Small assembly shops still drive M3 screws by hand into moulded parts. They buy equipment from dealers, who set it up, make fixtures for each customer and carry out repairs with ordinary hand tools. We are a specialist maker and want to offer these dealers a two-table desktop screw driving robot. One operator loads one table while the other is being fastened.

Screws arrive loose, in steel or stainless steel, with pan heads (ISO 7045) and PH1 recesses. The launch part is moulded ABS: two pads, 100 x 86 mm and 14 mm thick, 222 mm apart on a bar 42 mm wide. Each pad has a tab at the front and four holes on a 56 mm square. Each table takes two parts, and a part laid in the wrong way round must be obvious. Fixtures must go back on without realignment.

The emergency stop must remove drive power and air, and nothing may fall. Dealers fit guarding to suit the site.

| Need | Target or limit |
|---|---|
| Volume | 300 a year |
| Factory cost | 4,500 euros at most |
| Bench space, with leads | 1,600 x 1,000 mm |
| Height, everything raised | 950 mm |
| Mass | 120 kg at most |
| Load on each table | 8 kg |
| Working reach | 1,000 mm across, 400 mm front to back on each table, 150 mm vertically |
| Speed | 800 mm/s horizontally, 300 mm/s vertically |
| Tightening torque | 0.5 to 1.8 N m |
| Push on the screw | 25 to 60 N |
| Electrical supply | 220 V, 50 Hz, 600 W |
| Air supply | 0.4 to 0.6 MPa |

The designer's answer:

**What the work asks of the machine**

1. **Load cases.** A table with 8 kg on it moves about 16 kg in all. At 800 mm/s that is 0.5 x 16 x 0.8² = 5.1 J to stop if a program runs wild. The bit may push with up to 50 N and the nozzle around it with up to 10 N, so the structure sees at most 60 N at the screw.

**Who moves: the head or the parts**

2. **Tables move front to back, the head moves across.** A gantry travelling over two fixed tables would have to drive a 1,300 mm beam evenly from both ends, and the operator would load beneath the screwdriver. Here the bridge is fixed. At its home position a table's nests end 134 mm ahead of the bit's line.

3. **The screw presenter stands between the tables, on the bit's line.** Its pick-up point and the bit are both 388 mm behind the front face, so X and Z alone fetch a screw. The outermost hole is 469 mm from the middle, inside the 500 mm that X reaches each way.

4. **Vacuum holds the screw.** A magnetic bit would drop stainless screws. Blowing screws through a hose needs jaws for each screw. At 0.08 MPa the 5 mm nozzle bore holds with 0.08 x 19.6 = 1.6 N, far more than an M3 screw weighs.

**One belt drive, used three times**

5. **X, Y1 and Y2 share their drive, for cost.** A screw of 10 mm lead would need 4,800 rpm for 800 mm/s, too fast for a slender screw over a metre long. A 16-tooth 5 mm pulley moves 80 mm a turn, so the motor runs at 600 rpm.

6. **Closed-loop steppers of 2.2 N m, not servos, serve the cost aim.** About 45% of the torque is left at speed: 0.99 N m / 12.7 mm = 78 N. That accelerates 16 kg at nearly 5 m/s², before friction.

7. **Each belt strand is set to 90 N.** This exceeds the working pull, so neither strand goes slack. On X, the worse case, tension and the motor's peak pull of 170 N together bend the 10 mm motor shaft at its flange with (180 + 170) N x 20.5 mm / 98 mm³ = 73 MPa. This stress reverses as the shaft turns, but plain steel endures some 200 MPa, and the keyway starts 12 mm out, at 41% of the moment. It needs no outboard bearing if the motor's maker allows 350 N there, which is to be confirmed.

8. **Size 15 guides carry all three axes.** The worst hole lies 196 mm outboard of a table's inner rail, and the rails are 64 mm apart: 60 x 196 / 64 = 184 N on the outer rail, besides the table's weight. On X the bit is 194 mm ahead of the rail seats: 60 x 194 / 41 = 284 N on a rail, shared by two blocks. Both are small for this size, rated at over 11 kN a block. Urethane buffers meet their stops 1 mm past each end of the stroke.

**A light bridge that stays still**

9. **The beam is a hollow 6063 extrusion, 82 mm high.** It weighs about 8 kg; the same section in steel would weigh 23 kg, which counts against the mass limit. An 80 N carriage at mid-span bends it 80 x 1,300³ / (48 x 69,000 x 1.9 million) = 0.03 mm. Belt and cables run inside it.

10. **The columns are 25 x 90 mm channels outside the base.** They leave the full width to the tables but are thin sideways. An 80 N pull on X sways them 80 x 400³ / (24 x 69,000 x 48,000) = 0.06 mm if both ends hold firmly. Four M8 screws and two dowels hold each column to the base.

**A head that fetches, presses and gives way**

11. **Z uses a 12 x 10 ball screw.** It turns at 1,800 rpm for 300 mm/s. A push of 150 N needs 150 x 0.010 / (2π x 0.9) = 0.27 N m from a 0.7 N m stepper, which keeps about 0.3 N m at speed; the head weighs about 30 N. This lead can run back, so the motor has a power-off brake. A belt folds the motor behind the screw, 69 mm nearer the beam than an in-line motor.

12. **Air, not the Z motor, pushes the bit.** The 16 mm cylinder has 181 mm² around its rod. Its regulator is set to 0.3 MPa, below the lowest supply, and gives 54 N. Driver weight adds 15 N and the lifting spring takes away 19 to 33 N. That leaves 50 to 36 N over the 25 mm feed.

13. **The nozzle floats 20 mm on its own spring.** It can rest on the part while the bit goes on down. Driver and nozzle share one rail, which keeps them in line.

14. **The driver is a bought 200 W servo unit of 0.5 to 1.8 N m.** The bit has a standard quarter-inch shank and bottoms on the driver's shaft.

**Fixtures that dealers can change**

15. **Each fixture plate sits on two dowels and four M5 screws.** The table below has an M5 grid at 25 mm. Nests are milled from cast nylon: they change with the customer's part, so a mould would not pay. They leave 0.2 mm around each pad. Only the front wall has a way for the tab, so a reversed part stands 5 mm proud.

16. **One swing clamp holds both parts.** Its 378 mm² gives 189 N at 0.5 MPa and 151 N at 0.4 MPa, shared by two feet.

**Making 300 a year**

- Side and front members, columns, beds, saddles, beam, Z housing and the long covers: sawn 6063 extrusions, machined only at seats, windows, holes and ends. Left and right side members share a profile turned end for end; so do the columns.
- Rail seats and their shoulders: cut in one set-up, so the rails lie parallel.
- Cross members, brackets, plates and head parts: milled 6061, mostly in two set-ups.
- Decks, rear panel, caps, motor hood and hatch: laser-cut sheet, bent where needed. No press tools.
- Spring posts, nozzle, bit holder and idler sleeves: turned stainless steel.
- Bought: motors, guides, ball screw, belts, driver, presenter, controller, pendant, drives, supplies, safety relay, valves and clamps.

**Leads and the stop circuit**

- Each axis motor, and the driver, has one 9 mm cable, unbroken from base to plug. Head leads climb the left column, run through the beam and cross in a drag chain of 63 mm bend radius.
- The stop button's two contacts work a safety relay. It drops both contactors, exhausts the air and lets the Z brake close.

**Assembly and service**

1. Join floor pan, cross members and sides; fit the feet.
2. Build both Y modules on the bench, tension their belts and bolt them in.
3. Fit the front member, then the electrics and air parts.
4. Build the bridge with its X drive; dowel and bolt it on, then lay the leads and hoses from the base.
5. Close the decks with the presenter's stand, then fit the rear panel and covers.
6. Add tables, fixtures, Z unit and head.
7. Fit the chains round their leads and hoses and connect these; test earth and stop; home and teach.

With the fixtures off, the outer decks lift out and draw forward under the bridge. An X belt is changed through a hatch in the beam. Screws take hexagon keys and nuts take spanners, as dealers need; setting a belt to 90 N also takes a tension gauge.

**Check against the brief**

- Volume: to be tested on a first batch. The pieces need extrusion dies and jigs, but no moulds or press tools.
- Factory cost: not costed. The shared drive, steppers and extrusions serve it, but the parts list must be priced against the 4,500 euros before release.
- Bench space: met, about 1,450 x 890 mm over moving hoses and leads; 110 mm of depth remains for the mains plug and supply hose.
- Height: met, 849 mm at the cylinder's tail rod with Z raised.
- Mass: estimated at 100 kg, to be weighed.
- Table load: guides and drive suit 8 kg; acceleration to be tested.
- Reach: met, 1,000 x 400 x 150 mm.
- Speeds: 800 and 300 mm/s by calculation, to be tested.
- Torque: met by the driver's rating for short tightening. 1.8 N m is its peak and 0.64 N m its continuous value, so heating at full torque and rate is to be tested.
- Push: 36 to 50 N by calculation, to be tested with friction.
- Electrical supply: 220 V met. With a 500 W motor supply the two supplies would give up to 600 W out, and their losses would take the draw from the mains past 600 W. The motor supply is therefore one of 350 W: 350 + 100 = 450 W out leaves 150 W for losses. The draw is to be tested, and whether this supply carries the drives' peaks.
- Air: feed and clamps work from 0.4 MPa by calculation; the vacuum at that pressure is to be tested.
- Stop: missed in one point. Drive power and air are cut, and a spring of 19 N holds up the driver's 15 N. The brake holds Z if it is good for 30 x 0.010 / 2π = 0.05 N m, a rating still to be got from its maker. But a screw on the nozzle drops when the vacuum goes. The nozzle's mouth must get a light spring grip that holds the screw's head without air; pick-up and release with it are to be tested. Its form and force are still to be worked out: the wall round the mouth is only 0.9 mm thick, and the grip must slip over the head with less than the nozzle's 10 N and let go of a fastened screw. The clamps also go limp: whether the nests alone, 10 mm deep, keep the parts in when a coasting table hits its buffers must be worked out and tested. The circuit is to be tested.
- Fixture change: dowels fix the position; repeatability to be tested.
- Reversed part: met, 5 mm proud.

Weak spots I accept: retensioning a Y belt means taking off the front member. The middle deck has no hatch, so work beneath it means taking off the rear panel, freeing the tables' drag chains and hoses, and drawing the deck out with the presenter's stand on it. Z has only nut wipers and its cover against dust. Not accepted but open is the beam's twist under the overhanging head: it must be worked out for 60 N x 194 mm = 11.6 N m, then measured, before the beam's section is released.

I have yet to put the nozzle's grip into the model that follows. It holds up the release, since without it the robot misses the brief.

design.py (build123d, millimetres) builds the pieces and their assembly, and ends with product, the parts list, where each made piece names the folder of its shop programs. Its other words: bodies: what moves as one, the first standing still; joins: how the copies of a body hold; joints: a tree, each at 0 in the pose drawn; stops: copies that meet at the end of a range; couples: gears, screws, belts and cables; springs: their two ends; cables: drawn only; order: each copy with the way it comes from, and how far; show: about six seconds of the product at work; slings: cloth or cord fast to two bodies; carries: the load of its use; yearly: how many are made in a year; spec: the ratings, loads, sizes and flows of such a product; drives: what moves each axis; tools: tool points with their payload. Part 1 of 5:

FILE: design.py
"""Two-table desktop screw driving robot: a fixed bridge with X and Z, two Y tables, and a vacuum pick-up head."""
import math
from functools import cache

from build123d import *


# ---- Base: x from the middle, y from the front face, z from the bench
BASE_W, BASE_D, FOOT_H, DECK_Z = 1300, 750, 15, 110
HALF_W, BASE_H = BASE_W / 2, DECK_Z - FOOT_H
SHEET, DECK_T, SEAM = 2, 4, 0.4
FRONT_D, KNEE_H, SLOPE_RUN, SLOPE_T = 42, 56, 40, 4
SLOPE = math.degrees(math.atan2(BASE_H - KNEE_H, SLOPE_RUN))
FRONT_PORTS = [(6.5, 8), (5, 48), (37.5, 86), (38, 24)]
FRONT_BOLT_X, FRONT_BOLT_Z = (-570, -500, 500, 570), 36
BUTTON_X, STOP_X, KEYPAD_X = (-304, -260, -216, 0, 216, 260, 304), 594, -553
STOP_BLOCK = (40, 30, 46)  # the contacts of a 22 mm stop button: width, height, and depth behind the panel's face
SIDE_W, SIDE_WALL, SIDE_L, LEDGE_T = 25, 4.5, BASE_D - SHEET - FRONT_D, 9
SIDE_PORT_Z = (5.5, 83)
SWITCH_AT, SOCKET_AT, USB_AT = (90, 59), (142, 59), (518, 72)  # y, z on the right side
SWITCH_SIZE, USB_SIZE, SNAP_T = (28, 22), (15, 20), 2  # square cut-outs, and the wall that is left for their clips
SOCKET_SIZE, JACK_POSTS, JACK_POST_H = (20, 11.5), 25, 6  # D-sub 9, IEC 60807-3
FOOT_X, FOOT_Y = 608, (110, 420, 700)
PAN_Z = FOOT_H + LEDGE_T
BAY_Z = PAN_Z + SHEET
CROSS, CROSS_L, CROSS_Y = 30, 1216, (57, 295, 545)
CROSS_TOP = BAY_Z + CROSS
CROSS_STEP_X, CROSS_END_H, CROSS_BORE = 566, 17, 7  # the ends are stepped down under the stop button's contacts
CROSS_BOLTS = [(x, y) for x in (-598, 598) for y in (-7.5, 7.5)]
PAN_SCREW_X = (-410, -140, 140, 410)
SEAM_X, DECK_GAP, DECK_SCREW_Y = 458, 51, (70, 245, 420, 595)
DECK_EDGE = 9  # from a joint of the deck to its screws
BEARER_W, BEARER_H, BEARER_WALL = 40, 50, 4
PILLARS = [(40, CROSS_Y[1]), (100, CROSS_Y[2])]  # they hold the deck still at the presenter; a driver passes its stand to the rear one

# ---- Parts that X, Y1 and Y2 share
RAIL_W, RAIL_PITCH, GUIDE_H, BLOCK_HOLES, BLOCK_TAP = 15, 60, 28, 26, 5  # size 15 guide, HGH15CA
MINI_PITCH, MINI_H, MINI_HOLES, MINI_TAP, MINI_BORE = 25, 13, (20, 15), 3.5, 3  # size 12 guide, MGN12C
BLOCK_W, MINI_W, DATUM_H, SHOULDER_W = 34, 27, 2, 3  # rails and blocks are pushed against milled shoulders as they are screwed down
NEMA23_HOLES, NEMA23_PILOT = 47.14, 38.1
SHAFT_D, SHAFT_L, KEY_W, KEY_L, KEY_SINK, KEY_AT = 10, 32, 3, 16, 1.8, 20  # parallel key, DIN 6885 A
PULLEY_W, PULLEY_FLANGE, PULLEY_SETS = 21, 30, (-45, 45)
HYBRID_D, SENSOR_LEAD, PLUG_L = 9, 2.5, 34  # a motor's cable with its encoder cores, a switch's jacketed lead, and a motor's plug
NEMA17_HOLES, NEMA17_PILOT = 31, 22
PULLEY_TEETH, BELT_PITCH, BELT_W, BELT_IN, BELT_OUT = 16, 5, 15, 12.15, 14  # HTD 5M: 80 mm a turn
FORK_L, FORK_W, FORK_GAP, JACK_SPAN = 34, 28, 4, 16  # at home, a table's front blocks stand on either side of its fork
IDLER_W, IDLER_RING, AXLE_D, SLEEVE_L = 19, (8, 16, 5), 5, 10.55  # two 688 bearings: bore, outside, width
GRIP_L, GRIP_W, GRIP_T, GRIP_HOLES, BELT_PLATE_T = 60, 28, 4, (30, 21), 2.5
GRIP_CHANNEL, BELT_BACK = BELT_W + 0.6, BELT_OUT - BELT_IN
PRESS, SLIP = 0.02, 0.02  # a dowel's holes in aluminium: under its size, and over it
# A pair of buffers lands 1 past each end of a stroke. It takes a loaded table's 5.2 J in 4.3 more, and the flag has 6.5 in its switch.
BUFFER_D, BUFFER_H, CHAIN_PLATE_T = 16, 18, 4
SENSOR_HOLES, FLAG_HOLES, FLAG_T, FLAG_IN, FLAG_EDGE = 19, 10, 1.5, 4, 3

# ---- Y axes
Y_X, Y_HOME, Y_TRAVEL, TABLE_Y = 305, 133, 400, 337
Y_MID = Y_HOME + Y_TRAVEL / 2
END_T, STRIP_W, STRIP_TOP, STRIP_H = 6, 100, 137, 16
STRIP_PORT_X, STRIP_PORT_DOWN = 43, 7
BED_Y, BED_L, BED_Z = FRONT_D + END_T, 570, 77  # BED_Z: rail seats and pulley axes
STRIP_L = BASE_D - SHEET - END_T - BED_Y
BED_HALF, BED_BOLT_X, BED_PORT_X, BED_PORT_Z = 82, 74.5, (23, 44), -5
BED_DOWEL_X = Y_X - BED_HALF - 2  # a bed lies against two 4 mm dowels with the edge that it was milled from
Y_RAIL_X, Y_RAIL_L, Y_BLOCK_Y, Y_GRIP_Y, Y_STOP_T = 32, 556, 33, 12, 8
Y_IDLER, Y_MOTOR, Y_MOTOR_X = BED_Y + FORK_GAP + FORK_L, 668, 18
REAR_BOLT_X, REAR_BOLT_Z = 30, 97
SADDLE_L, SADDLE_T, SADDLE_H, SADDLE_BOLTS = 132, 14, 39, (116, 75)
SADDLE_Z = BED_Z + GUIDE_H

# ---- Tables and fixtures
PLATE_T, TABLE_W, TABLE_GRID = 12, 200, 25
FIXTURE_W, FIXTURE_D, FIXTURE_OUT = 350, 272, 25
FIXTURE_Z = SADDLE_Z + SADDLE_H + 2 * PLATE_T
FIXTURE_BOLTS, FIXTURE_DOWELS = (100, 150), [(-37.5, -12.5), (37.5, 12.5)]
NEST_W, NEST_D, NEST_H, NEST_PITCH, NEST_BOLTS = 112, 110, 38, (222, 132), [(-36, -32), (36, 32)]
PAD_W, PAD_D, PAD_R, PAD_T, PAD_SINK, PAD_HOLES = 100, 86, 34, 14, 10, (56, 56)
BAR_W, BAR_T, TAB_W, REST_W, REST_H = 42, 8, 30, 40, 32
NEST_PLAY, BAR_WAY, TAB_WAY = 0.2, BAR_W + 1, TAB_W + 4
LEAD_IN, LEAD_ANGLE, NEST_DOWELS = 2, 30, [(x, -y) for x, y in NEST_BOLTS]
LEAD_H = LEAD_IN / math.tan(math.radians(LEAD_ANGLE))
CLAMP_W, CLAMP_HOLES, CLAMP_SEAT, CLAMP_DROP, ARM_T = 40, 28, 68, 12, 10
CLAMP_FLATS, CLAMP_KEY, CLAMP_SPARE = 10, 3, 3  # the flats on the rod, and the stroke that is left when the arm lands
CLAMP_PORTS, CLAMP_PORT_Z, THROTTLE_L = 10, 12, 12  # each port has a meter-out speed controller
Y_CHAIN_X, Y_CHAIN_W, Y_CHAIN_H, Y_CHAIN_R = 141, 24, 14, 28
Y_CHAIN_FIXED, Y_CHAIN_BEND, Y_CHAIN_MOVING, Y_CHAIN_HOLES = 530, 255, 462, 9
CHAIN_TAB_BOLTS = [(-166, 129), (-150, 129)]

# ---- Bridge and X axis
COLUMN_Y, COLUMN_W, COLUMN_D, COLUMN_WEB, BRIDGE_TOP = 550, 25, 90, 8, 560
COLUMN_Z = FOOT_H + SHEET
COLUMN_L = BRIDGE_TOP - SHEET - COLUMN_Z
COLUMN_PORTS = [(12, 7), (12, 85)]
DUCT_Y, DUCT_Z, DUCT_W, DUCT_H, DUCT_R, COLUMN_BOLTS, NUT_PLATE_T = 597, 62, 28, 50, 6.5, (46, 50), 10
COLUMN_DOWELS, NUT_PLATE_BOLTS = 50, 70
BEAM_H, BEAM_Y, BEAM_D = 82, 582, 58  # BEAM_Y: the rail seats
BEAM_Z = BRIDGE_TOP - BEAM_H / 2
BEAM_PORTS = [(y, z) for y in (4, 42) for z in (-32, 32)]
BEAM_DOWELS = [(4, -19), (4, 19)]
BEAM_DUCT_Y, BEAM_DUCT_W, BEAM_DUCT_Z, BEAM_EXIT_X, BEAM_EXIT = 23, 24, (20.5, 37), -555, (80, 22, 4.5)
X_CABLE_Z, BEAM_ENTRY_X, BEAM_ENTRY = -26.5, -485, (56, 14, 4.5)  # the X motor's cable leaves the lower duct under the hood
COVER_D, COVER_END_T, COVER_BOLT_X, COVER_BOLT_Z = 26, 3, 662, 9
HEAD_X, X_TRAVEL = -181, 1000
X_RAIL_Z, X_RAIL_L, X_BLOCK_X = 20.5, 1260, 94
X_BELT_Y, X_BELT_Z, X_MOTOR, X_MOTOR_Y = 23.5, -1.5, -590, 44
X_IDLER = HALF_W - FORK_GAP - FORK_L
X_BUFFER_Z, HATCH_X, HATCH_W, HATCH_H, HATCH_BOLTS = 22, -180, 84, 35, 96  # the hatch opens on the belt's ends
CARRIAGE_L, CARRIAGE_T, BRIDGE_D, BRIDGE_BOLTS = 262, 9, 25, (42, 84)
CARRIAGE_Y = BEAM_Y - GUIDE_H
TONGUE_T, TONGUE_BOLTS = 8, 18
TONGUE_Z = X_BELT_Z + BELT_IN - TONGUE_T / 2
HOOD_X, HOOD_W, HOOD_D, HOOD_H, HOOD_BOLTS = X_MOTOR + 55, 190, 92, 64, (210, 24)
X_CHAIN_Y, X_CHAIN_W, X_CHAIN_H, X_CHAIN_R = 611.5, 57, 16, 63
# The chain runs on behind the Z cap, so that at the right end of the stroke it still has links to come down from its bend
X_CHAIN_FIXED, X_CHAIN_BEND, X_CHAIN_MOVING, X_CHAIN_HOLES = -440, 166, -130, 43

# ---- Z axis
Z_W, Z_D, Z_BOTTOM, Z_FOOT_T, Z_BODY_L, Z_TOP_T, CAP_TOP = 62, 70, 382, 8, 254, 18, 700
Z_BACK = CARRIAGE_Y - CARRIAGE_T - BRIDGE_D
Z_BODY_Z = Z_BOTTOM + Z_FOOT_T
Z_TOP_Z = Z_BODY_Z + Z_BODY_L
Z_WALL, SCREW_IN = 8, 46  # SCREW_IN: from the back face to the ball screw
SCREW_Y, SCREW_LEAD, Z_MOTOR_OFF, Z_MOTOR_SINK = Z_BACK - SCREW_IN, 10, 69, 14
Z_UP, Z_TRAVEL = 10, 150
THRUST_W, THRUST_PROUD, BELT_SET = 7, 0.3, 1.5  # the rings stand proud for the retainer to clamp; the motor slides each way
THRUST_TOP = Z_TOP_T + THRUST_PROUD
Z_BODY_PORTS, Z_COVER_PORTS = [(-13, 42), (13, 42)], [(-25.5, -18.5), (25.5, -18.5)]
Z_RAIL_L, Z_RAIL_Z, Z_BLOCK_PITCH, Z_BUFFER_AT = 240, 517, 37, (17, 21)
SLIDER_Z, SLIDER_W, SLIDER_L, Z_FLAG_Z = 582, 40.5, 72, 571
YOKE_Z, YOKE_H, YOKE_W, YOKE_FRONT, YOKE_HALF, YOKE_CORE, YOKE_WING = 565, 53, 80, 26, 17, 21, 7
YOKE_BOLTS = [(x, z) for x in (-16, 16) for z in (23, 45)]
ARM_BOLTS = [(x, z) for x in (-36, 36) for z in (10, 43)]
NUT_HOLES, RETAINER_HOLES, Z_PULLEY_Z = (27.7, 16), (26, 20), 669
CAP_FRONT, CAP_REAR, CAP_H, CAP_T, CAP_BOLT_Y, CAP_BOLT_Z = -24, 108, 54, 1, (0, 100), 9
SHELF_BOLTS, SHELF_CLIP, SHELF_EDGE, SHELF_SEAT = [(-15, 100), (15, 100)], (-100, 97), 8, 44
NUT_FLANGE, CLIP_D, CLIP_REACH, LEAD_CLIP_D, LEAD_CLIP_REACH, LEAD_CLIP_Z = 10, 16, 13, 3, 6, 630

# ---- Head
HEAD_T, HEAD_Z, HEAD_L, HEAD_RAIL_L = 8, 452, 196, 190
HEAD_Y = SCREW_Y - YOKE_FRONT - HEAD_T  # front face of the head plate
SLIDE_Y = HEAD_Y - MINI_H  # back face of the two slides
BIT_Y, TIP_Z, FEED, FLOAT = 388, 336, 25, 20
DRIVER_W, DRIVER_H, DRIVER_Z, DRIVER_PILOT, DRIVER_HOLES = 60, 100, 525, 50, 49.5  # 60 mm servo flange, holes on a 70 circle
DRIVER_CAPS, DRIVER_PLUG_H, DRIVER_SHAFT = (5, 4), 58, 30
MOUNT_W, MOUNT_H, DRIVER_BLOCK_Z, DEPTH_FLAG_Z, DEPTH_SENSOR_Z = 64, 105, (565, 605), 560, 538
MOUNT_BOLT_X, MOUNT_DOWEL_X, NOZZLE_BOLT_X = (-14, 0, 14), (-24, 24), (-8, 8)
NOZZLE_Z, NOZZLE_BLOCK_Z, NOZZLE_BODY_H, NOZZLE_HOLES = HEAD_Z - FLOAT - HEAD_T, 470, 24, 12.4
NOZZLE_BODY_D, NOZZLE_PILOT = 18, 2  # the body is centred by a recess in the arm
NOZZLE_TOP = NOZZLE_Z + NOZZLE_PILOT
HOLDER_TOP, HOLDER_L, BIT_D, BIT_L = 514, 44, 4, 140
BIT_TOP = DRIVER_Z - DRIVER_SHAFT  # the bit bottoms on the driver's shaft, which takes its thrust
SHANK_FLATS, SHANK_L, SHANK_GROOVE, SHANK_NECK = 6.35, 25, 9.5, 4.7  # quarter-inch hexagon shank, ISO 1173 E 6.3
POST_L, BRACKET_T, CYLINDER_X, DRIVER_POST_X, NOZZLE_POST = 88, 10, 26, 4, (21, -6)
TOP_BOLT_X, LUG_BOLT_X = (-8, 16), (28.5, 35.5)
BRACKET_TOP = HEAD_Z + HEAD_L + BRACKET_T
SPRING_SEAT = 7  # the driver's spring stands in a counterbore
DRIVER_SPRING_L, NOZZLE_SPRING_L = DRIVER_Z + MOUNT_H + POST_L - BRACKET_TOP + SPRING_SEAT, POST_L - BRACKET_T
DRIVER_SPRING_D, DRIVER_WIRE, SPRING_BORE, NOZZLE_WIRE = 11, 1.1, 7, 0.7
LUG_Z = NOZZLE_Z + HEAD_T + POST_L - BRACKET_T

# ---- Presenter, pendant and the electrics in the base
FEEDER_AT, FEEDER_W, FEEDER_D, FEEDER_H, FEEDER_STEP = (29, 392, 205), 100, 156, 120, 57
FEEDER_BOLTS, DISC_Y, DISC_R, COUPLING_L = [(0, 30), (0, 126)], 12, 16, 48
STAND_T, STAND_D, STAND_POSTS = 8, 16, [(x, y) for x in (-8, 42) for y in (6, 60, 146)]
PENDANT_AT, PENDANT_H = (576, 50, DECK_Z), 28
UNITS = {  # width, depth, height and places on the floor pan
    "Controller": (180, 110, 30, [(-100, 180)]),
    "Stepper driver": (76, 118, 34, [(-165, 420), (-55, 420), (55, 420), (165, 420)]),
    "Spindle drive": (90, 150, 42, [(-530, 420)]),
    "Motor supply": (86, 160, 43, [(528, 420)]),
    "Logic supply": (97, 129, 30, [(528, 188)]),
    "Brake chopper": (24, 110, 60, [(-412, 420)]),
    "Safety relay": (114, 99, 23, [(-512, 190)]),
    "Contactor": (45, 58, 56, [(545, 668), (480, 668)]),
    "Earth bar": (70, 36, 24, [(190, 700)]),
    "Dump valve": (40, 60, 45, [(60, 650)]),
    "Valve block": (90, 60, 45, [(-60, 650)]),
    "Ejector": (24, 60, 45, [(-560, 660)]),
    "Feed regulator": (26, 50, 60, [(-505, 660)]),
}
BOARD_AT, BOARD_W, BOARD_D, BOARD_HOLES, BOARD_T, STANDOFF_H = (110, 180), 90, 60, (80, 50), 1.6, 8
BOARD_PLUGS = {"J3": (-20, -23), "J5": (4, -23), "J7": (24, -23), "J6": (-24, 23), "J4": (-8, 23), "J2": (11, 23), "J1": (27, 23)}
EARTH_AT, REAR_EARTH, SIDE_EARTH = (470, 725), (515, 62), (200, 76)  # on the floor pan, the rear panel and the right side
FRONT_EARTH, DECK_EARTH_Y = (STOP_X, 20, 4), 725  # on the front member's floor, and on a flush stud in each deck
INLET_X, FAN_X, AIR_X, PLUG_X, BUZZER_X, VENT_X, PANEL_Z = 570, -520, -60, (40, 75, 110), 145, 450, 62
FAN_HOLES, INLET_HOLES = 50, 40

PITCH = {3: 0.5, 4: 0.7, 5: 0.8, 6: 1, 8: 1.25}
CLEAR = {3: 3.4, 4: 4.5, 5: 5.5, 6: 6.6, 8: 9}
COUNTERBORE = {3: 6, 4: 7.5, 5: 9.5, 6: 11, 8: 14}
X, Y, Z = Vector(1, 0, 0), Vector(0, 1, 0), Vector(0, 0, 1)
ON_BASE = (Align.CENTER, Align.CENTER, Align.MIN)
CUT = Mode.SUBTRACT
FEATURES = []  # the hole and window table of the piece being built, which its program reads


# ================================================================ Features
def grid(w, d, at=(0, 0)):
    """The corners of a w x d hole pattern."""
    return [(at[0] + i * w / 2, at[1] + j * d / 2) for i in (-1, 1) for j in (-1, 1)]


def pair(span, at=0):
    return [at - span / 2, at + span / 2]


def row(length, pitch):
    """Evenly spaced holes about the middle of a rail."""
    count = int((length - 10) // pitch) + 1
    return [(k - (count - 1) / 2) * pitch for k in range(count)]


def on(at, way, x_dir=None):
    """The place at a point whose z points that way."""
    return Plane(origin=at, x_dir=x_dir, z_dir=way).location


def block(x0, x1, y0, y1, z0, z1, mode=Mode.ADD):
    with Locations(((x0 + x1) / 2, (y0 + y1) / 2, (z0 + z1) / 2)):
        Box(abs(x1 - x0), abs(y1 - y0), abs(z1 - z0), mode=mode)


def patch(u0, u1, v0, v1, mode=Mode.ADD):
    with Locations(((u0 + u1) / 2, (v0 + v1) / 2)):
        Rectangle(abs(u1 - u0), abs(v1 - v0), mode=mode)


def outline(points, mode=Mode.ADD):
    area = sum(a[0] * b[1] - a[1] * b[0] for a, b in zip(points, [*points[1:], points[0]]))
    Polygon(*(points if area > 0 else points[::-1]), align=None, mode=mode)


def both_sides(half):
    """A symmetric outline from its right half."""
    return [*half, *[(-u, v) for u, v in reversed(half)]]


def rods(points, way, d, length, mode=Mode.ADD):
    with Locations(*[on(p, way) for p in points]):
        Cylinder(d / 2, length, align=ON_BASE, mode=mode)


def drilled(points, way, d, depth, blind=False, fit=False):
    """Plain holes; a fit is reamed or bored H7 and has a lead-in."""
    rods(points, way, d, depth, CUT)
    FEATURES.extend(dict(kind="fit" if fit else "drill", at=Vector(p), way=way, d=d, depth=depth, blind=blind) for p in points)
    if fit and blind and d < 8:  # the pilot drill goes on past the reamer
        pilot = round(d - 0.2, 1)
        rods(points, way, pilot, depth + 0.5, CUT)
        with Locations(*[on(Vector(p) + way * (depth + 0.5), way) for p in points]):
            Cone(pilot / 2, 0, 0.3 * pilot, align=ON_BASE, mode=CUT)
    if fit:
        sunk(points, way, d, round(d + (1 if d > 8 else 0.6), 1))


def sunk(points, way, d, across):
    """A 90 degree countersink or lead-in."""
    with Locations(*[on(p, way) for p in points]):
        Cone(across / 2, d / 2, (across - d) / 2, align=ON_BASE, mode=CUT)
    FEATURES.extend(dict(kind="sink", at=Vector(p), way=way, d=across, hole=d) for p in points)


def counterbored(points, way, d, depth):
    rods(points, way, d, depth, CUT)
    FEATURES.extend(dict(kind="counterbore", at=Vector(p), way=way, d=d, depth=depth) for p in points)


def cleared(points, way, m, depth, bore=0, sink=False):
    """Clearance holes for M screws, counterbored so deep, or countersunk."""
    drilled(points, way, CLEAR[m], depth)
    if bore:
        counterbored(points, way, COUNTERBORE[m], bore)
    if sink:
        sunk(points, way, CLEAR[m], 2.24 * m)


def tapped(points, way, m, depth, blind=False, pitch=None):
    """Tapped holes; a blind one is drilled two pitches deeper than its thread."""
    pitch = pitch or PITCH[m]
    rods(points, way, m, depth, CUT)
    if blind:
        rods(points, way, round(m - pitch + 0.01, 1), depth + 2 * pitch, CUT)
    FEATURES.extend(dict(kind="tap", at=Vector(p), way=way, d=m, depth=depth, blind=blind, pitch=pitch) for p in points)


def window(at, way, across, w, h, r, depth, blind=False):
    """A milled window or pocket, w along across."""
    with BuildSketch(Plane(origin=at, x_dir=across, z_dir=way), mode=Mode.PRIVATE) as shape:
        RectangleRounded(w, h, r)
    extrude(shape.sketch, depth, mode=CUT)
    FEATURES.append(dict(kind="window", at=Vector(at), way=way, across=across, w=w, h=h, r=r, depth=depth, blind=blind))


def turned(points, mode=Mode.ADD):
    """A body of revolution about z from (radius, z) corners."""
    with BuildSketch(Plane.XZ, mode=Mode.PRIVATE) as half:
        outline(points)
    revolve(half.sketch, Axis.Z, mode=mode)


def slab(points, plane, thickness, r=0, mode=Mode.ADD):
    """An outline on a plane, its corners rounded by r, extruded along the plane's normal."""
    with BuildSketch(plane, mode=Mode.PRIVATE) as shape:
        outline(points)
        if r:
            fillet(shape.vertices(), r)
    extrude(shape.sketch, thickness, dir=plane.z_dir, mode=mode)


def corners(u0, u1, v0, v1):
    return [(u0, v0), (u1, v0), (u1, v1), (u0, v1)]


# ================================================================ Base
def side_section(hand):
    with BuildSketch(Plane.XZ, mode=Mode.PRIVATE) as s:
        patch(0, -hand * SIDE_W, 0, BASE_H)
        patch(0, -hand * 60, 0, LEDGE_T)  # ledge for the floor pan
        patch(0, -hand * 41, BASE_H - DECK_T - 6, BASE_H - DECK_T)  # ledge for the deck
        patch(-hand * SIDE_WALL, -hand * (SIDE_W - SIDE_WALL), 11, 78, CUT)
        patch(-hand * 10, -hand * 16, BASE_H - 3, BASE_H, CUT)  # T-slot
        patch(-hand * 7.5, -hand * 18.5, BASE_H - 6.5, BASE_H - 2.5, CUT)
        for z in (14, 29, 86):
            patch(0, -hand * 1.5, z - 1.25, z + 1.25, CUT)
        fillet(s.vertices(), 0.5)
    return s.sketch


def side_member(hand):
    """Origin: outer face, front end, underside. hand: 1 right, -1 left."""
    inward, duct = X * -hand, (DUCT_Y - FRONT_D, DUCT_Z - FOOT_H)
    with BuildPart() as p:
        extrude(side_section(hand), SIDE_L, dir=Y)
        tapped([(x - hand * HALF_W, at + y - FRONT_D, 0) for at in CROSS_Y for x, y in CROSS_BOLTS if x * hand > 0], Z, 6, LEDGE_T)
        tapped([(hand * (FOOT_X - HALF_W), y - FRONT_D, 0) for y in FOOT_Y], Z, 8, LEDGE_T)
        tapped([(-hand * (SIDE_W + DECK_EDGE), y - FRONT_D, BASE_H - DECK_T) for y in DECK_SCREW_Y], -Z, 4, 6)
        tapped([(-hand * SIDE_W / 2, SIDE_L, z) for z in SIDE_PORT_Z], -Y, 4, 10, blind=True)
        cleared([(0, y, z) for y, z in grid(*COLUMN_BOLTS, duct)], inward, 8, SIDE_W)
        counterbored([(-hand * SIDE_W, y, z) for y, z in grid(*COLUMN_BOLTS, duct)], -inward, 14.5, SIDE_W - SIDE_WALL)  # for the spacers
        drilled([(0, y, duct[1]) for y in pair(COLUMN_DOWELS, duct[0])], inward, 6 - PRESS, SIDE_W, fit=True)
        tapped([(-hand * SIDE_W, y, duct[1]) for y in pair(NUT_PLATE_BOLTS, duct[0])], -inward, 4, SIDE_WALL)
        window((0, *duct), inward, Y, DUCT_W, DUCT_H, DUCT_R, SIDE_W)
        if hand > 0:
            switch, port, usb = (Vector(0, y - FRONT_D, z - FOOT_H) for y, z in (SWITCH_AT, SOCKET_AT, USB_AT))
            for at, (w, h) in ((switch, SWITCH_SIZE), (usb, USB_SIZE)):
                window(at - X * SIDE_W, X, Y, w + 12, h + 1, 4.5, SIDE_W - SNAP_T, blind=True)  # thins the wall for the clips
                window(at, inward, Y, w, h, 3, SNAP_T)
                for z in pair(h - 3):  # reliefs for the square corners lie under the bezel
                    window(at + Z * z, inward, Y, w + 3, 3, 1.4, SNAP_T)
            window(port - X * SIDE_W, X, Y, 32, 18, 4.5, SIDE_WALL)
            window(port, inward, Y, *SOCKET_SIZE, 2.2, SIDE_WALL)
            tapped([port + Y * y for y in pair(JACK_POSTS)], inward, 3, SIDE_WALL)
            tapped([(-SIDE_W, SIDE_EARTH[0] - FRONT_D, SIDE_EARTH[1] - FOOT_H)], X, 4, SIDE_WALL)
    return p.part


def make_right_side():
    return side_member(1)


def make_left_side():
    return side_member(-1)


def make_column_spacer():
    """Carries a column screw's pull across the hollow of the side member."""
    with BuildPart() as p:
        turned(corners(4.5, 7, 0, SIDE_W - SIDE_WALL))
    return p.part


def make_cross_member():
    with BuildPart() as p:
        Box(CROSS_L, CROSS, CROSS, align=ON_BASE)
        for hand in (-1, 1):
            block(hand * CROSS_STEP_X, hand * CROSS_L / 2, *pair(CROSS), CROSS_END_H, CROSS, CUT)
        cleared([(x, y, CROSS_END_H) for x, y in CROSS_BOLTS], -Z, 6, CROSS_END_H, bore=CROSS_BORE)
        seats = [hand * x for hand in (-1, 1) for x in (*pair(2 * BED_BOLT_X, Y_X), SEAM_X)]
        tapped([(x, 0, CROSS) for x in seats], -Z, 5, 13, blind=True)
        tapped([(x, 0, CROSS) for x, _ in PILLARS], -Z, 4, 10, blind=True)
        drilled([(x, 0, CROSS) for x in pair(2 * BED_DOWEL_X)], -Z, 4 - PRESS, 11, blind=True, fit=True)
        tapped([(x, 0, 0) for x in PAN_SCREW_X], Z, 4, 10, blind=True)
        cleared([(x, CROSS / 2, FRONT_BOLT_Z - BAY_Z) for x in FRONT_BOLT_X], -Y, 6, CROSS)
    return p.part


FRONT_OUTLINE = [(0, 4), (4, 0), (FRONT_D, 0), (FRONT_D, BASE_H), (SLOPE_RUN, BASE_H), (0, KNEE_H)]
SLOPE_OUT = Z.rotate(Axis.X, SLOPE)


def on_slope(x):
    """A point on the middle line of the sloped face, from the front member's origin."""
    return Vector(x, 0, KNEE_H) + Y.rotate(Axis.X, SLOPE) * 26


def front_section():
    with BuildSketch(Plane.YZ, mode=Mode.PRIVATE) as s:
        outline(FRONT_OUTLINE)
        under = [(y, KNEE_H + y * math.tan(math.radians(SLOPE)) - SLOPE_T / math.cos(math.radians(SLOPE))) for y in (36, 4)]
        outline([(4, 4), (34, 4), (34, 28), (FRONT_D, 28), (FRONT_D, under[0][1]), *under], CUT)
        with Locations(*FRONT_PORTS):
            Circle(3.8)
        patch(2, 10.3, 3, 8)
        fillet(s.vertices().filter_by(lambda v: v.X < 0.1), 2)
    return s.sketch


def make_front_member():
    half = HALF_W - SHEET
    with BuildPart() as p:
        extrude(front_section(), half, both=True)
        drilled([on_slope(x) for x in (*BUTTON_X, KEYPAD_X)], -SLOPE_OUT, 16.5, 5)  # 16 mm panel holes
        drilled([on_slope(STOP_X)], -SLOPE_OUT, 22.5, 5)  # 22 mm panel hole, IEC 60947-5-1
        tapped([(x, FRONT_D, FRONT_BOLT_Z - FOOT_H) for x in FRONT_BOLT_X], -Y, 6, 8)
        tapped([FRONT_EARTH], -Z, 4, FRONT_EARTH[2])
        for hand in (-1, 1):
            tapped([(hand * half, y, z) for y, z in FRONT_PORTS], X * -hand, 3, 8, blind=True)
    return p.part


def make_front_cap():
    with BuildPart() as p:
        slab(FRONT_OUTLINE, Plane.XY, SHEET, 1)
        cleared([(u, v, SHEET) for u, v in FRONT_PORTS], -Z, 3, SHEET)
    return p.part


def unit_bolts(name):
    """The two screws of a unit on the floor pan, from its middle."""
    w, d = UNITS[name][:2]
    return [(-w / 2 - 6, -d / 4), (w / 2 + 6, d / 4)]


UNIT_BOLTS = [(x + u, y + v) for name, unit in UNITS.items() for x, y in unit[3] for u, v in unit_bolts(name)]


def make_floor_pan():
    with BuildPart() as p:
        half = HALF_W - SIDE_W - 1
        slab(corners(-half, half, 0.5, SIDE_L - 0.5), Plane.XY, SHEET, 2)
        for points, d in (([(x, at + y) for at in CROSS_Y for x, y in CROSS_BOLTS], CLEAR[6]),
                          ([(x, y) for y in CROSS_Y for x in PAN_SCREW_X], CLEAR[4]),
                          ([*UNIT_BOLTS, EARTH_AT], 5.4),  # for clinch nuts
                          (grid(*BOARD_HOLES, BOARD_AT), 4.2)):  # for clinch standoffs
            drilled([(x, y - FRONT_D, SHEET) for x, y in points], -Z, d, SHEET)
    return p.part


REAR_BOLTS = [*[(hand * (HALF_W - SIDE_W / 2), FOOT_H + z) for hand in (-1, 1) for z in SIDE_PORT_Z],
              *[(x, REAR_BOLT_Z) for hand in (-1, 1) for x in pair(2 * REAR_BOLT_X, hand * Y_X)]]


def make_rear_panel():
    """Lies flat: its y is the height over the base's underside."""
    with BuildPart() as p:
        slab(corners(*pair(BASE_W), 0, BASE_H), Plane.XY, SHEET, 1)
        for points, d in (([*REAR_BOLTS, REAR_EARTH, *grid(FAN_HOLES, FAN_HOLES, (FAN_X, PANEL_Z))], CLEAR[4]),
                          ([(x, PANEL_Z) for x in pair(INLET_HOLES, INLET_X)], CLEAR[3]),
                          ([(x, PANEL_Z) for x in (*PLUG_X, BUZZER_X, AIR_X)], 16.5)):
            drilled([(x, z - FOOT_H, SHEET) for x, z in points], -Z, d, SHEET)
        with BuildSketch():
            with Locations((INLET_X, PANEL_Z - FOOT_H)):
                RectangleRounded(28.5, 21, 2)  # IEC 60320 C14 inlet
            with Locations((FAN_X, PANEL_Z - FOOT_H), (VENT_X, PANEL_Z - FOOT_H), (VENT_X - 50, PANEL_Z - FOOT_H)):
                with GridLocations(8, 0, 5, 1):
                    SlotOverall(50, 4, rotation=90)
        extrude(amount=SHEET, mode=CUT)
    return p.part


DECKS = {"Middle deck": (-Y_X + DECK_GAP, Y_X - DECK_GAP), "Inner deck": (Y_X + DECK_GAP, SEAM_X), "Outer deck": (SEAM_X, HALF_W - SIDE_W)}
POST_AT = [(FEEDER_AT[0] + x, FEEDER_AT[1] + y) for x, y in STAND_POSTS]
AIR_HOLE_Y = Y_CHAIN_FIXED + 30


def deck(name):
    """Origin: the middle of the front edge, on the underside."""
    half = (DECKS[name][1] - DECKS[name][0]) / 2
    with BuildPart() as p:
        slab(corners(SEAM - half, half - SEAM, SEAM, SIDE_L - SEAM), Plane.XY, DECK_T, 1)
        drilled([(0, DECK_EARTH_Y - FRONT_D, DECK_T)], -Z, 4, DECK_T)  # for the earth stud, masked underneath
        cleared([(x, y - FRONT_D, DECK_T) for x in pair(2 * (half - DECK_EDGE)) for y in DECK_SCREW_Y], -Z, 4, DECK_T, sink=True)
        if name == "Middle deck":
            cleared([(x, y - FRONT_D, DECK_T) for x, y in POST_AT], -Z, 5, DECK_T)
            cleared([(x, y - FRONT_D, DECK_T) for x, y in PILLARS], -Z, 4, DECK_T, sink=True)
            tapped([(x, Y_CHAIN_FIXED - FRONT_D, DECK_T) for at in pair(2 * Y_CHAIN_X) for x in pair(Y_CHAIN_HOLES, at)], -Z, 3, DECK_T)
            drilled([(x, AIR_HOLE_Y - FRONT_D, DECK_T) for x in pair(2 * Y_CHAIN_X)], -Z, 16, DECK_T)
    return p.part


def make_middle_deck():
    return deck("Middle deck")


def make_inner_deck():
    return deck("Inner deck")


def make_outer_deck():
    return deck("Outer deck")


def make_deck_bearer():
    with BuildPart() as p:
        block(-BEARER_W / 2, BEARER_W / 2, 0, BED_L, 0, BEARER_H)
        block(BEARER_WALL - BEARER_W / 2, BEARER_W / 2 - BEARER_WALL, 0, BED_L, BEARER_WALL, BEARER_H - BEARER_WALL, CUT)
        cleared([(0, y - BED_Y, 0) for y in CROSS_Y], Z, 5, BEARER_WALL)
        drilled([(0, y - BED_Y, BEARER_H) for y in CROSS_Y], -Z, 10, BEARER_WALL)  # for the screw and its driver
        tapped([(x, y - BED_Y, BEARER_H) for x in pair(2 * DECK_EDGE) for y in DECK_SCREW_Y], -Z, 4, BEARER_WALL)
    return p.part


def make_stop_board():
    with BuildPart() as p:
        slab(corners(*pair(BOARD_W), *pair(BOARD_D)), Plane.XY, BOARD_T)
        drilled([(x, y, BOARD_T) for x, y in grid(*BOARD_HOLES)], -Z, 3.2, BOARD_T)
    return p.part


# ================================================================ Belt drive, the same on X, Y1 and Y2
def make_idler_fork():
    """Origin on the axle, which lies along z; the jack screws pull toward -x."""
    with BuildPart() as p:
        slab(corners(-FORK_L, 9, *pair(FORK_W)), Plane.XZ.offset(-10), 20, 1)
        slab(corners(-18.5, 20, *pair(IDLER_W + 2.3)), Plane.XZ.offset(-10), 20, 4.5, CUT)
        drilled([(0, 0, FORK_W / 2)], -Z, AXLE_D - PRESS, FORK_W, fit=True)
        tapped([(-FORK_L, 0, z) for z in pair(JACK_SPAN)], X, 4, 18)
    return p.part


SLEEVE_R, SLEEVE_BORE = (IDLER_RING[0] - 0.03) / 2, AXLE_D + 0.03
SLEEVE_OUTSIDE = [(SLEEVE_R - 0.4, 0), (SLEEVE_R, 0.4), (SLEEVE_R, SLEEVE_L - 1), (5.2, SLEEVE_L - 1), (5.2, SLEEVE_L - 0.5), (4.7, SLEEVE_L)]


def make_idler_sleeve():
    """Slides into a bearing and over the axle. The two butt in the idler's middle, so pressing the axle in puts no load on the balls."""
    with BuildPart() as p:
        turned([(SLEEVE_BORE / 2, 0), *SLEEVE_OUTSIDE, (SLEEVE_BORE / 2, SLEEVE_L)])
    return p.part


def tooth_gaps(z, depth):
    """Grooves for six teeth of each end of the open HTD 5M belt."""
    for x in row(GRIP_L + BELT_PITCH, BELT_PITCH):
        window((x, 0, z), -Z, X, 3.2, BELT_W + 3, 1.5, depth, blind=True)


def make_belt_grip():
    """Its two ledges draw up solid, and the belt's back fills the channel between them."""
    top = GRIP_T + BELT_BACK
    with BuildPart() as p:
        slab(corners(*pair(GRIP_L), *pair(GRIP_W)), Plane.XY, top, 2)
        block(*pair(GRIP_L), *pair(GRIP_CHANNEL), GRIP_T, top, CUT)
        tooth_gaps(top, BELT_BACK + 2.2)
        tapped([(x, y, top) for x, y in grid(*GRIP_HOLES)], -Z, 3, top)
    return p.part


def make_flag():
    """Origin between its holes; the blade points along +y."""
    with BuildPart() as p:
        slab(both_sides([(9.5, -3.8), (9.5, 5), (5, 12.5)]), Plane.XY, FLAG_T, 1)
        cleared([(x, 0, FLAG_T) for x in pair(FLAG_HOLES)], -Z, 3, FLAG_T)
    return p.part


# ================================================================ Y axes
def bed_section():
    low, top, shoulder = CROSS_TOP - BED_Z, DECK_Z - DECK_T - BED_Z, Y_RAIL_X - RAIL_W / 2 + 0.5
    with BuildSketch(Plane.XZ, mode=Mode.PRIVATE) as s:
        outline(both_sides([(BED_HALF, low), (BED_HALF, low + 5), (55, low + 5), (55, top - 6), (67, top - 6), (67, top), (50.5, top), (50.5, 0),
                            (shoulder, 0), (shoulder, DATUM_H), (17, DATUM_H), (17, low + 4)]))
        for hand in (-1, 1):
            patch(hand * 22, hand * 50.5, low + 5, -10, CUT)
        fillet(s.vertices(), 0.5)
    return s.sketch


def make_y_bed():
    """Origin: front end, level with the rail seats."""
    with BuildPart() as p:
        extrude(bed_section(), BED_L, dir=Y)
        for x in pair(2 * Y_RAIL_X):  # each rail's shoulder is milled with its seat
            block(*pair(RAIL_W, x), 0, BED_L, 0, DATUM_H, CUT)
        tapped([(x, Y_MID - BED_Y + y, 0) for x in pair(2 * Y_RAIL_X) for y in row(Y_RAIL_L, RAIL_PITCH)], -Z, 4, 10)
        tapped([(x, y - BED_Y, DECK_Z - DECK_T - BED_Z) for x in pair(2 * (DECK_GAP + DECK_EDGE)) for y in DECK_SCREW_Y], -Z, 4, 6)
        cleared([(x, y - BED_Y, CROSS_TOP + 5 - BED_Z) for x in pair(2 * BED_BOLT_X) for y in CROSS_Y], -Z, 5, 5)
        tapped([(x, 0, BED_PORT_Z) for x in pair(2 * BED_PORT_X[0])], Y, 5, 12, blind=True)
        tapped([(x, BED_L, BED_PORT_Z) for at in BED_PORT_X for x in (-at, at)], -Y, 5, 12, blind=True)
    return p.part


def end_outline(low):
    return both_sides([(STRIP_W / 2, low), (STRIP_W / 2, -2), (STRIP_W / 2 - 2, 0)])


Y_SENSOR_Z, Y_LEAD_X, Y_LEAD_Z = SADDLE_Z + SADDLE_T + FLAG_T / 2, 21, 90


def make_y_front_plate():
    """Origin: the middle of the top edge, on the face toward the bed."""
    with BuildPart() as p:
        slab(end_outline(60 - STRIP_TOP), Plane.XZ, END_T)
        cleared([(x, -END_T, -STRIP_PORT_DOWN) for x in pair(2 * STRIP_PORT_X)], Y, 3, END_T)
        cleared([(x, -END_T, BED_Z + BED_PORT_Z - STRIP_TOP) for x in pair(2 * BED_PORT_X[0])], Y, 5, END_T)
        cleared([(x, -END_T, BED_Z - STRIP_TOP) for x in pair(JACK_SPAN)], Y, 4, END_T)
        tapped([(0, -END_T, BED_Z - STRIP_TOP)], Y, 5, END_T)
        tapped([(x, -END_T, Y_SENSOR_Z - STRIP_TOP) for x in pair(SENSOR_HOLES)], Y, 3, END_T)
        drilled([(Y_LEAD_X, -END_T, Y_LEAD_Z - STRIP_TOP)], Y, 6, END_T)  # for the home switch's lead
    return p.part


def make_y_stop_plate():
    """Stands astride the belt, and takes the saddle's rear buffers. Origin: the bed's rear end, level with the rail seats."""
    low, top = CROSS_TOP + 1 - BED_Z, GUIDE_H + (SADDLE_T + BUFFER_D) / 2 + 2
    with BuildPart() as p:
        slab(both_sides([(STRIP_W / 2, low), (STRIP_W / 2, GUIDE_H), (Y_RAIL_X + 10, top)]), Plane.XZ.offset(-Y_STOP_T), Y_STOP_T, 2)
        slab(corners(*pair(BELT_W + 7), low - 10, BELT_OUT + 5), Plane.XZ.offset(-Y_STOP_T), Y_STOP_T, 4.5, CUT)
        cleared([(x, Y_STOP_T, BED_PORT_Z) for at in BED_PORT_X for x in (-at, at)], -Y, 5, Y_STOP_T)
    return p.part


def make_y_rear_plate():
    with BuildPart() as p:
        slab(end_outline(90 - STRIP_TOP), Plane.XZ.offset(-END_T), END_T)
        cleared([(x, END_T, -STRIP_PORT_DOWN) for x in pair(2 * STRIP_PORT_X)], -Y, 3, END_T)
        tapped([(x, END_T, REAR_BOLT_Z - STRIP_TOP) for x in pair(2 * REAR_BOLT_X)], -Y, 4, END_T)
    return p.part


def strip_section():
    half = STRIP_W / 2
    with BuildSketch(Plane.XZ, mode=Mode.PRIVATE) as s:
        outline(both_sides([(39.5, -3), (39.5, -10.5), (half - 3, -10.5), (half - 3, -STRIP_H), (half, -STRIP_H), (half, -2), (half - 2, 0)]))
        fillet(s.vertices(), 0.5)
    return s.sketch


def make_y_cover():
    with BuildPart() as p:
        extrude(strip_section(), STRIP_L, dir=Y)
        for y, way in ((0, Y), (STRIP_L, -Y)):
            tapped([(x, y, -STRIP_PORT_DOWN) for x in pair(2 * STRIP_PORT_X)], way, 3, 8, blind=True)
    return p.part


def make_y_motor_bracket():
    """Origin on the motor's axis, in its seat."""
    foot = BED_Y + BED_L + Y_STOP_T - Y_MOTOR
    with BuildPart() as p:
        block(-6, 0, foot, 30, -28.5, 28.5)
        block(0, 32, foot, foot + 8, -20, 10)
        drilled([(0, 0, 0)], -X, NEMA23_PILOT, 6, fit=True)  # NEMA 23
        tapped([(-6, y, z) for y, z in grid(NEMA23_HOLES, NEMA23_HOLES)], X, 4, 6)
        cleared([(x - Y_MOTOR_X, foot, BED_PORT_Z) for x in BED_PORT_X], Y, 5, 8)
    return p.part


SADDLE_RIB = Y_RAIL_X - BLOCK_W / 2  # the left blocks lie against the rib; the right ones find their place on their rail
SADDLE_SEATS = [(-50, -SADDLE_RIB), (SADDLE_RIB - 0.5, 50)]


def saddle_section():
    rib = SADDLE_RIB + 0.5
    with BuildSketch(Plane.XZ, mode=Mode.PRIVATE) as s:
        outline(both_sides([(rib, -DATUM_H), (rib, 0), (49, 0), (49, 7), (64, 7), (64, SADDLE_H), (52, SADDLE_H), (52, SADDLE_T)]))
        fillet(s.vertices(), 0.5)
    return s.sketch


Y_BLOCKS = grid(2 * Y_RAIL_X, 2 * Y_BLOCK_Y)
Y_BLOCK_BOLTS = [hole for at in Y_BLOCKS for hole in grid(BLOCK_HOLES, BLOCK_HOLES, at)]
Y_GRIP_BOLTS = grid(*GRIP_HOLES[::-1], (0, Y_GRIP_Y))


def make_saddle():
    """Its wings pass under the edges of the cover strip."""
    with BuildPart() as p:
        extrude(saddle_section(), SADDLE_L / 2, both=True)
        for seat in SADDLE_SEATS:
            block(*seat, *pair(SADDLE_L), -DATUM_H, 0, CUT)
        for end in (-1, 1):
            tapped([(x, end * SADDLE_L / 2, SADDLE_T / 2) for x in pair(2 * Y_RAIL_X)], Y * -end, 4, 8, blind=True)
        cleared([(x, y, SADDLE_T) for x, y in Y_BLOCK_BOLTS], -Z, 4, SADDLE_T, bore=4.5)
        cleared([(x, y, SADDLE_T) for x, y in Y_GRIP_BOLTS], -Z, 3, SADDLE_T + DATUM_H, bore=4)
        tapped([(x, FLAG_EDGE - SADDLE_L / 2, SADDLE_T) for x in pair(FLAG_HOLES)], -Z, 3, 6, blind=True)
        tapped([(x, y, SADDLE_H) for x, y in grid(*SADDLE_BOLTS)], -Z, 5, 12, blind=True)
    return p.part


def make_belt_block():
    height = GUIDE_H - BELT_OUT - DATUM_H
    with BuildPart() as p:
        slab(corners(*pair(GRIP_L), *pair(GRIP_W)), Plane.XY, height, 2)
        cleared([(x, y, height) for x, y in grid(*GRIP_HOLES)], -Z, 3, height)
    return p.part


# ================================================================ Tables and fixtures; their +x points outboard
def make_table_plate():
    with BuildPart() as p:
        slab(corners(*pair(TABLE_W), *pair(TABLE_W)), Plane.XY, PLATE_T, 5)
        cleared([(x, y, PLATE_T) for x, y in grid(*SADDLE_BOLTS)], -Z, 5, PLATE_T, bore=6)
        tapped([(i * TABLE_GRID, j * TABLE_GRID, PLATE_T) for i in range(-3, 4) for j in range(-3, 4)], -Z, 5, PLATE_T)  # M5 grid
        drilled([(x + FIXTURE_OUT, y, PLATE_T) for x, y in FIXTURE_DOWELS], -Z, 6 - PRESS, PLATE_T, fit=True)
    return p.part


NESTS = grid(*NEST_PITCH)
RESTS = [(0, y) for y in pair(NEST_PITCH[1])]
UNDER_BOLTS = [*[(x + u, y + v) for x, y in NESTS for u, v in NEST_BOLTS], *[(u, y) for x, y in RESTS for u in pair(REST_W / 2, x)]]
UNDER_DOWELS = [(x + u, y + v) for x, y in NESTS for u, v in NEST_DOWELS]
CLAMP_BOLTS = grid(CLAMP_HOLES, CLAMP_HOLES)


def make_fixture_plate():
    """Origin: the middle of its top face."""
    with BuildPart() as p:
        slab(corners(*pair(FIXTURE_W), *pair(FIXTURE_D)), Plane.XY.offset(-PLATE_T), PLATE_T, 5)
        cleared([(x, y, 0) for x, y in grid(*FIXTURE_BOLTS)], -Z, 5, PLATE_T, bore=6)
        drilled([(x, y, 0) for x, y in FIXTURE_DOWELS], -Z, 6.03, PLATE_T, fit=True)
        drilled([(x, y, 0) for x, y in UNDER_DOWELS], -Z, 6 - PRESS, PLATE_T, fit=True)
        tapped([(x, hand * y, 0) for x, y in CHAIN_TAB_BOLTS for hand in (-1, 1)], -Z, 4, PLATE_T)
        cleared([(x, y, -PLATE_T) for x, y in UNDER_BOLTS + CLAMP_BOLTS], Z, 5, PLATE_T, bore=6)
    return p.part


def way_section(width):
    return both_sides([(width / 2, REST_H), (width / 2, NEST_H - LEAD_H), (width / 2 + LEAD_IN, NEST_H)])


def make_nest():
    """Every rim leads the workpiece in. Only the front wall has a way for its tab, so it stands 5 proud if it is laid in turned round."""
    with BuildPart() as p:
        slab(corners(*pair(NEST_W), *pair(NEST_D)), Plane.XY, NEST_H, 3)
        with BuildSketch(Plane.XY.offset(NEST_H - LEAD_H), mode=Mode.PRIVATE) as pocket:
            RectangleRounded(PAD_W + 2 * NEST_PLAY, PAD_D + 2 * NEST_PLAY, PAD_R + NEST_PLAY)
        extrude(pocket.sketch, LEAD_H - PAD_SINK, mode=CUT)
        extrude(pocket.sketch, LEAD_H, taper=-LEAD_ANGLE, mode=CUT)
        slab(way_section(BAR_WAY), Plane.YZ.offset(-NEST_W / 2), NEST_W, mode=CUT)
        slab(way_section(TAB_WAY), Plane.XZ, NEST_D / 2, mode=CUT)
        tapped([(x, y, 0) for x, y in NEST_BOLTS], Z, 5, 16, blind=True)
        drilled([(x, y, 0) for x, y in NEST_DOWELS], Z, 6 + SLIP, 11, blind=True, fit=True)
    return p.part


def make_rest():
    with BuildPart() as p:
        slab(corners(*pair(REST_W), *pair(REST_W + 16)), Plane.XY, REST_H, 3)
        tapped([(x, 0, 0) for x in pair(REST_W / 2)], Z, 5, 16, blind=True)
    return p.part


def make_clamp_arm():
    """Origin: its seat on the clamp's rod. Swung across, its feet press on both workpieces."""
    foot = REST_H + BAR_T + CLAMP_DROP - CLAMP_SEAT
    with BuildPart() as p:
        with BuildSketch(Plane.XZ) as s:
            outline(both_sides([(28, -CLAMP_KEY), (48, foot), (66, foot), (66, foot + 8), (52, foot + 8), (28, ARM_T)]))
            fillet(s.vertices().filter_by(lambda v: abs(v.X) < 60), 8)
        extrude(amount=8, both=True)
        block(*pair(CLAMP_FLATS + 0.1), -8, 8, -CLAMP_KEY, 0, CUT)  # takes the rod's flats
        cleared([(0, 0, ARM_T)], -Z, 8, ARM_T)
    return p.part


Y_CHAIN_TAB = (Y_CHAIN_X - Y_X - FIXTURE_OUT, Y_CHAIN_MOVING - TABLE_Y)


def make_chain_tab():
    """Origin between the screws of the chain's end."""
    bolts = [(x - Y_CHAIN_TAB[0], y - Y_CHAIN_TAB[1], CHAIN_PLATE_T) for x, y in CHAIN_TAB_BOLTS]
    with BuildPart() as p:
        slab([(-12, -7), (13, -7), (17, -3), (46, -3), (46, 11), (-12, 11)], Plane.XY, CHAIN_PLATE_T, 2)
        cleared(bolts, -Z, 4, CHAIN_PLATE_T)
        tapped([(x, 0, CHAIN_PLATE_T) for x in pair(Y_CHAIN_HOLES)], -Z, 3, CHAIN_PLATE_T)
    return p.part


# ================================================================ Bridge and X axis
def column_section(hand):
    with BuildSketch(mode=Mode.PRIVATE) as s:
        patch(0, hand * COLUMN_W, 0, COLUMN_D)
        chamfer(s.vertices().filter_by(lambda v: abs(v.X) > 1), 2)
        patch(hand * COLUMN_WEB, hand * COLUMN_W, 12.5, 81.5, CUT)  # cable way, behind the strip
        patch(hand * 21.2, hand * 23.2, 10, 84, CUT)  # grooves for the strip
        for y in (22, 80):
            patch(0, hand * 1.2, y - 1, y + 1, CUT)
        fillet(s.vertices(), 0.5)
    return s.sketch


X_SENSOR_Y = CARRIAGE_Y + FLAG_T / 2
X_LEAD_Y, X_LEAD_Z = 27, -21  # where the home switch's lead enters the column

def column(hand):
    """Origin: inner face, front edge, lower end."""
    out, seat, mid, duct = X * hand, BEAM_Y - COLUMN_Y, BEAM_Z - COLUMN_Z, (DUCT_Y - COLUMN_Y, DUCT_Z - COLUMN_Z)
    with BuildPart() as p:
        extrude(column_section(hand), COLUMN_L, dir=Z)
        cleared([(0, y, z) for y, z in grid(*COLUMN_BOLTS, duct)] + [(0, seat + y, mid + z) for y, z in BEAM_PORTS], out, 8, COLUMN_WEB)
        drilled([(0, seat + y, mid + z) for y, z in BEAM_DOWELS], out, 4 + SLIP, COLUMN_WEB, fit=True)
        drilled([(0, y, duct[1]) for y in pair(COLUMN_DOWELS, duct[0])], out, 6 + SLIP, COLUMN_WEB, fit=True)
        window((0, *duct), out, Y, DUCT_W, DUCT_H, DUCT_R, COLUMN_WEB)
        tapped([(hand * (COVER_BOLT_X - HALF_W), 0, z) for z in pair(2 * COVER_BOLT_Z, mid)], Y, 4, 14)
        for z, way in ((0, Z), (COLUMN_L, -Z)):
            tapped([(hand * x, y, z) for x, y in COLUMN_PORTS], way, 3, 8, blind=True)
        if hand > 0:  # the way to the lower duct, and the belt's jack screws
            window((0, seat + BEAM_DUCT_Y, mid - 35), out, Y, 16, 30, 4.5, COLUMN_WEB)
            cleared([(0, y, mid + X_BELT_Z) for y in pair(JACK_SPAN, seat + X_BELT_Y)], out, 4, COLUMN_WEB)
            tapped([(0, seat + X_BELT_Y, mid + X_BELT_Z)], out, 5, COLUMN_WEB)
        else:  # the way to the upper duct, and the home switch
            window((0, seat + BEAM_DUCT_Y, mid + 20), out, Y, BEAM_DUCT_W, 34, 4.5, COLUMN_WEB)
            tapped([(0, X_SENSOR_Y - COLUMN_Y, z) for z in pair(SENSOR_HOLES, mid)], out, 3, 7, blind=True)
            drilled([(0, X_LEAD_Y, mid + X_LEAD_Z)], out, 6, COLUMN_WEB)
    return p.part


def make_right_column():
    return column(1)


def make_left_column():
    return column(-1)


def make_column_strip():
    with BuildPart() as p:
        slab(corners(*pair(73), 0, COLUMN_L - 0.5), Plane.XY, 1.5, 1)
    return p.part


def make_column_cap():
    with BuildPart() as p:
        slab(corners(0, COLUMN_W, 0, COLUMN_D), Plane.XY, SHEET, 2)
        cleared([(x, y, SHEET) for x, y in COLUMN_PORTS], -Z, 3, SHEET)
    return p.part


def make_nut_plate():
    with BuildPart() as p:
        slab(corners(*pair(NUT_PLATE_BOLTS + 16), *pair(COLUMN_BOLTS[1] + 20)), Plane.XY, NUT_PLATE_T, 3)
        slab(corners(*pair(DUCT_W), *pair(DUCT_H)), Plane.XY, NUT_PLATE_T, DUCT_R, CUT)
        tapped([(x, y, NUT_PLATE_T) for x, y in grid(*COLUMN_BOLTS)], -Z, 8, NUT_PLATE_T)
        cleared([(x, 0, NUT_PLATE_T) for x in pair(NUT_PLATE_BOLTS)], -Z, 4, NUT_PLATE_T)
    return p.part


def beam_section():
    top = BEAM_H / 2
    with BuildSketch(Plane.YZ, mode=Mode.PRIVATE) as s:
        patch(-26, BEAM_D, -top, top)
        patch(-26, -DATUM_H, 3 - top, top - 3, CUT)  # room for the guides
        patch(-DATUM_H, 0, *pair(2 * X_RAIL_Z + RAIL_W - 1), CUT)
        patch(0, 8, -13, 13, CUT)  # slit for the tongue
        patch(8, 39, -17.5, 17.5, CUT)  # belt channel
        for hand in (-1, 1):
            patch(*pair(BEAM_DUCT_W, BEAM_DUCT_Y), *[hand * z for z in BEAM_DUCT_Z], CUT)  # cable ducts
        patch(X_MOTOR_Y, BEAM_D - 4, -18, 18, CUT)
        patch(48, BEAM_D - 4, 4 - top, top - 4, CUT)
        fillet(s.vertices(), 0.5)
    return s.sketch
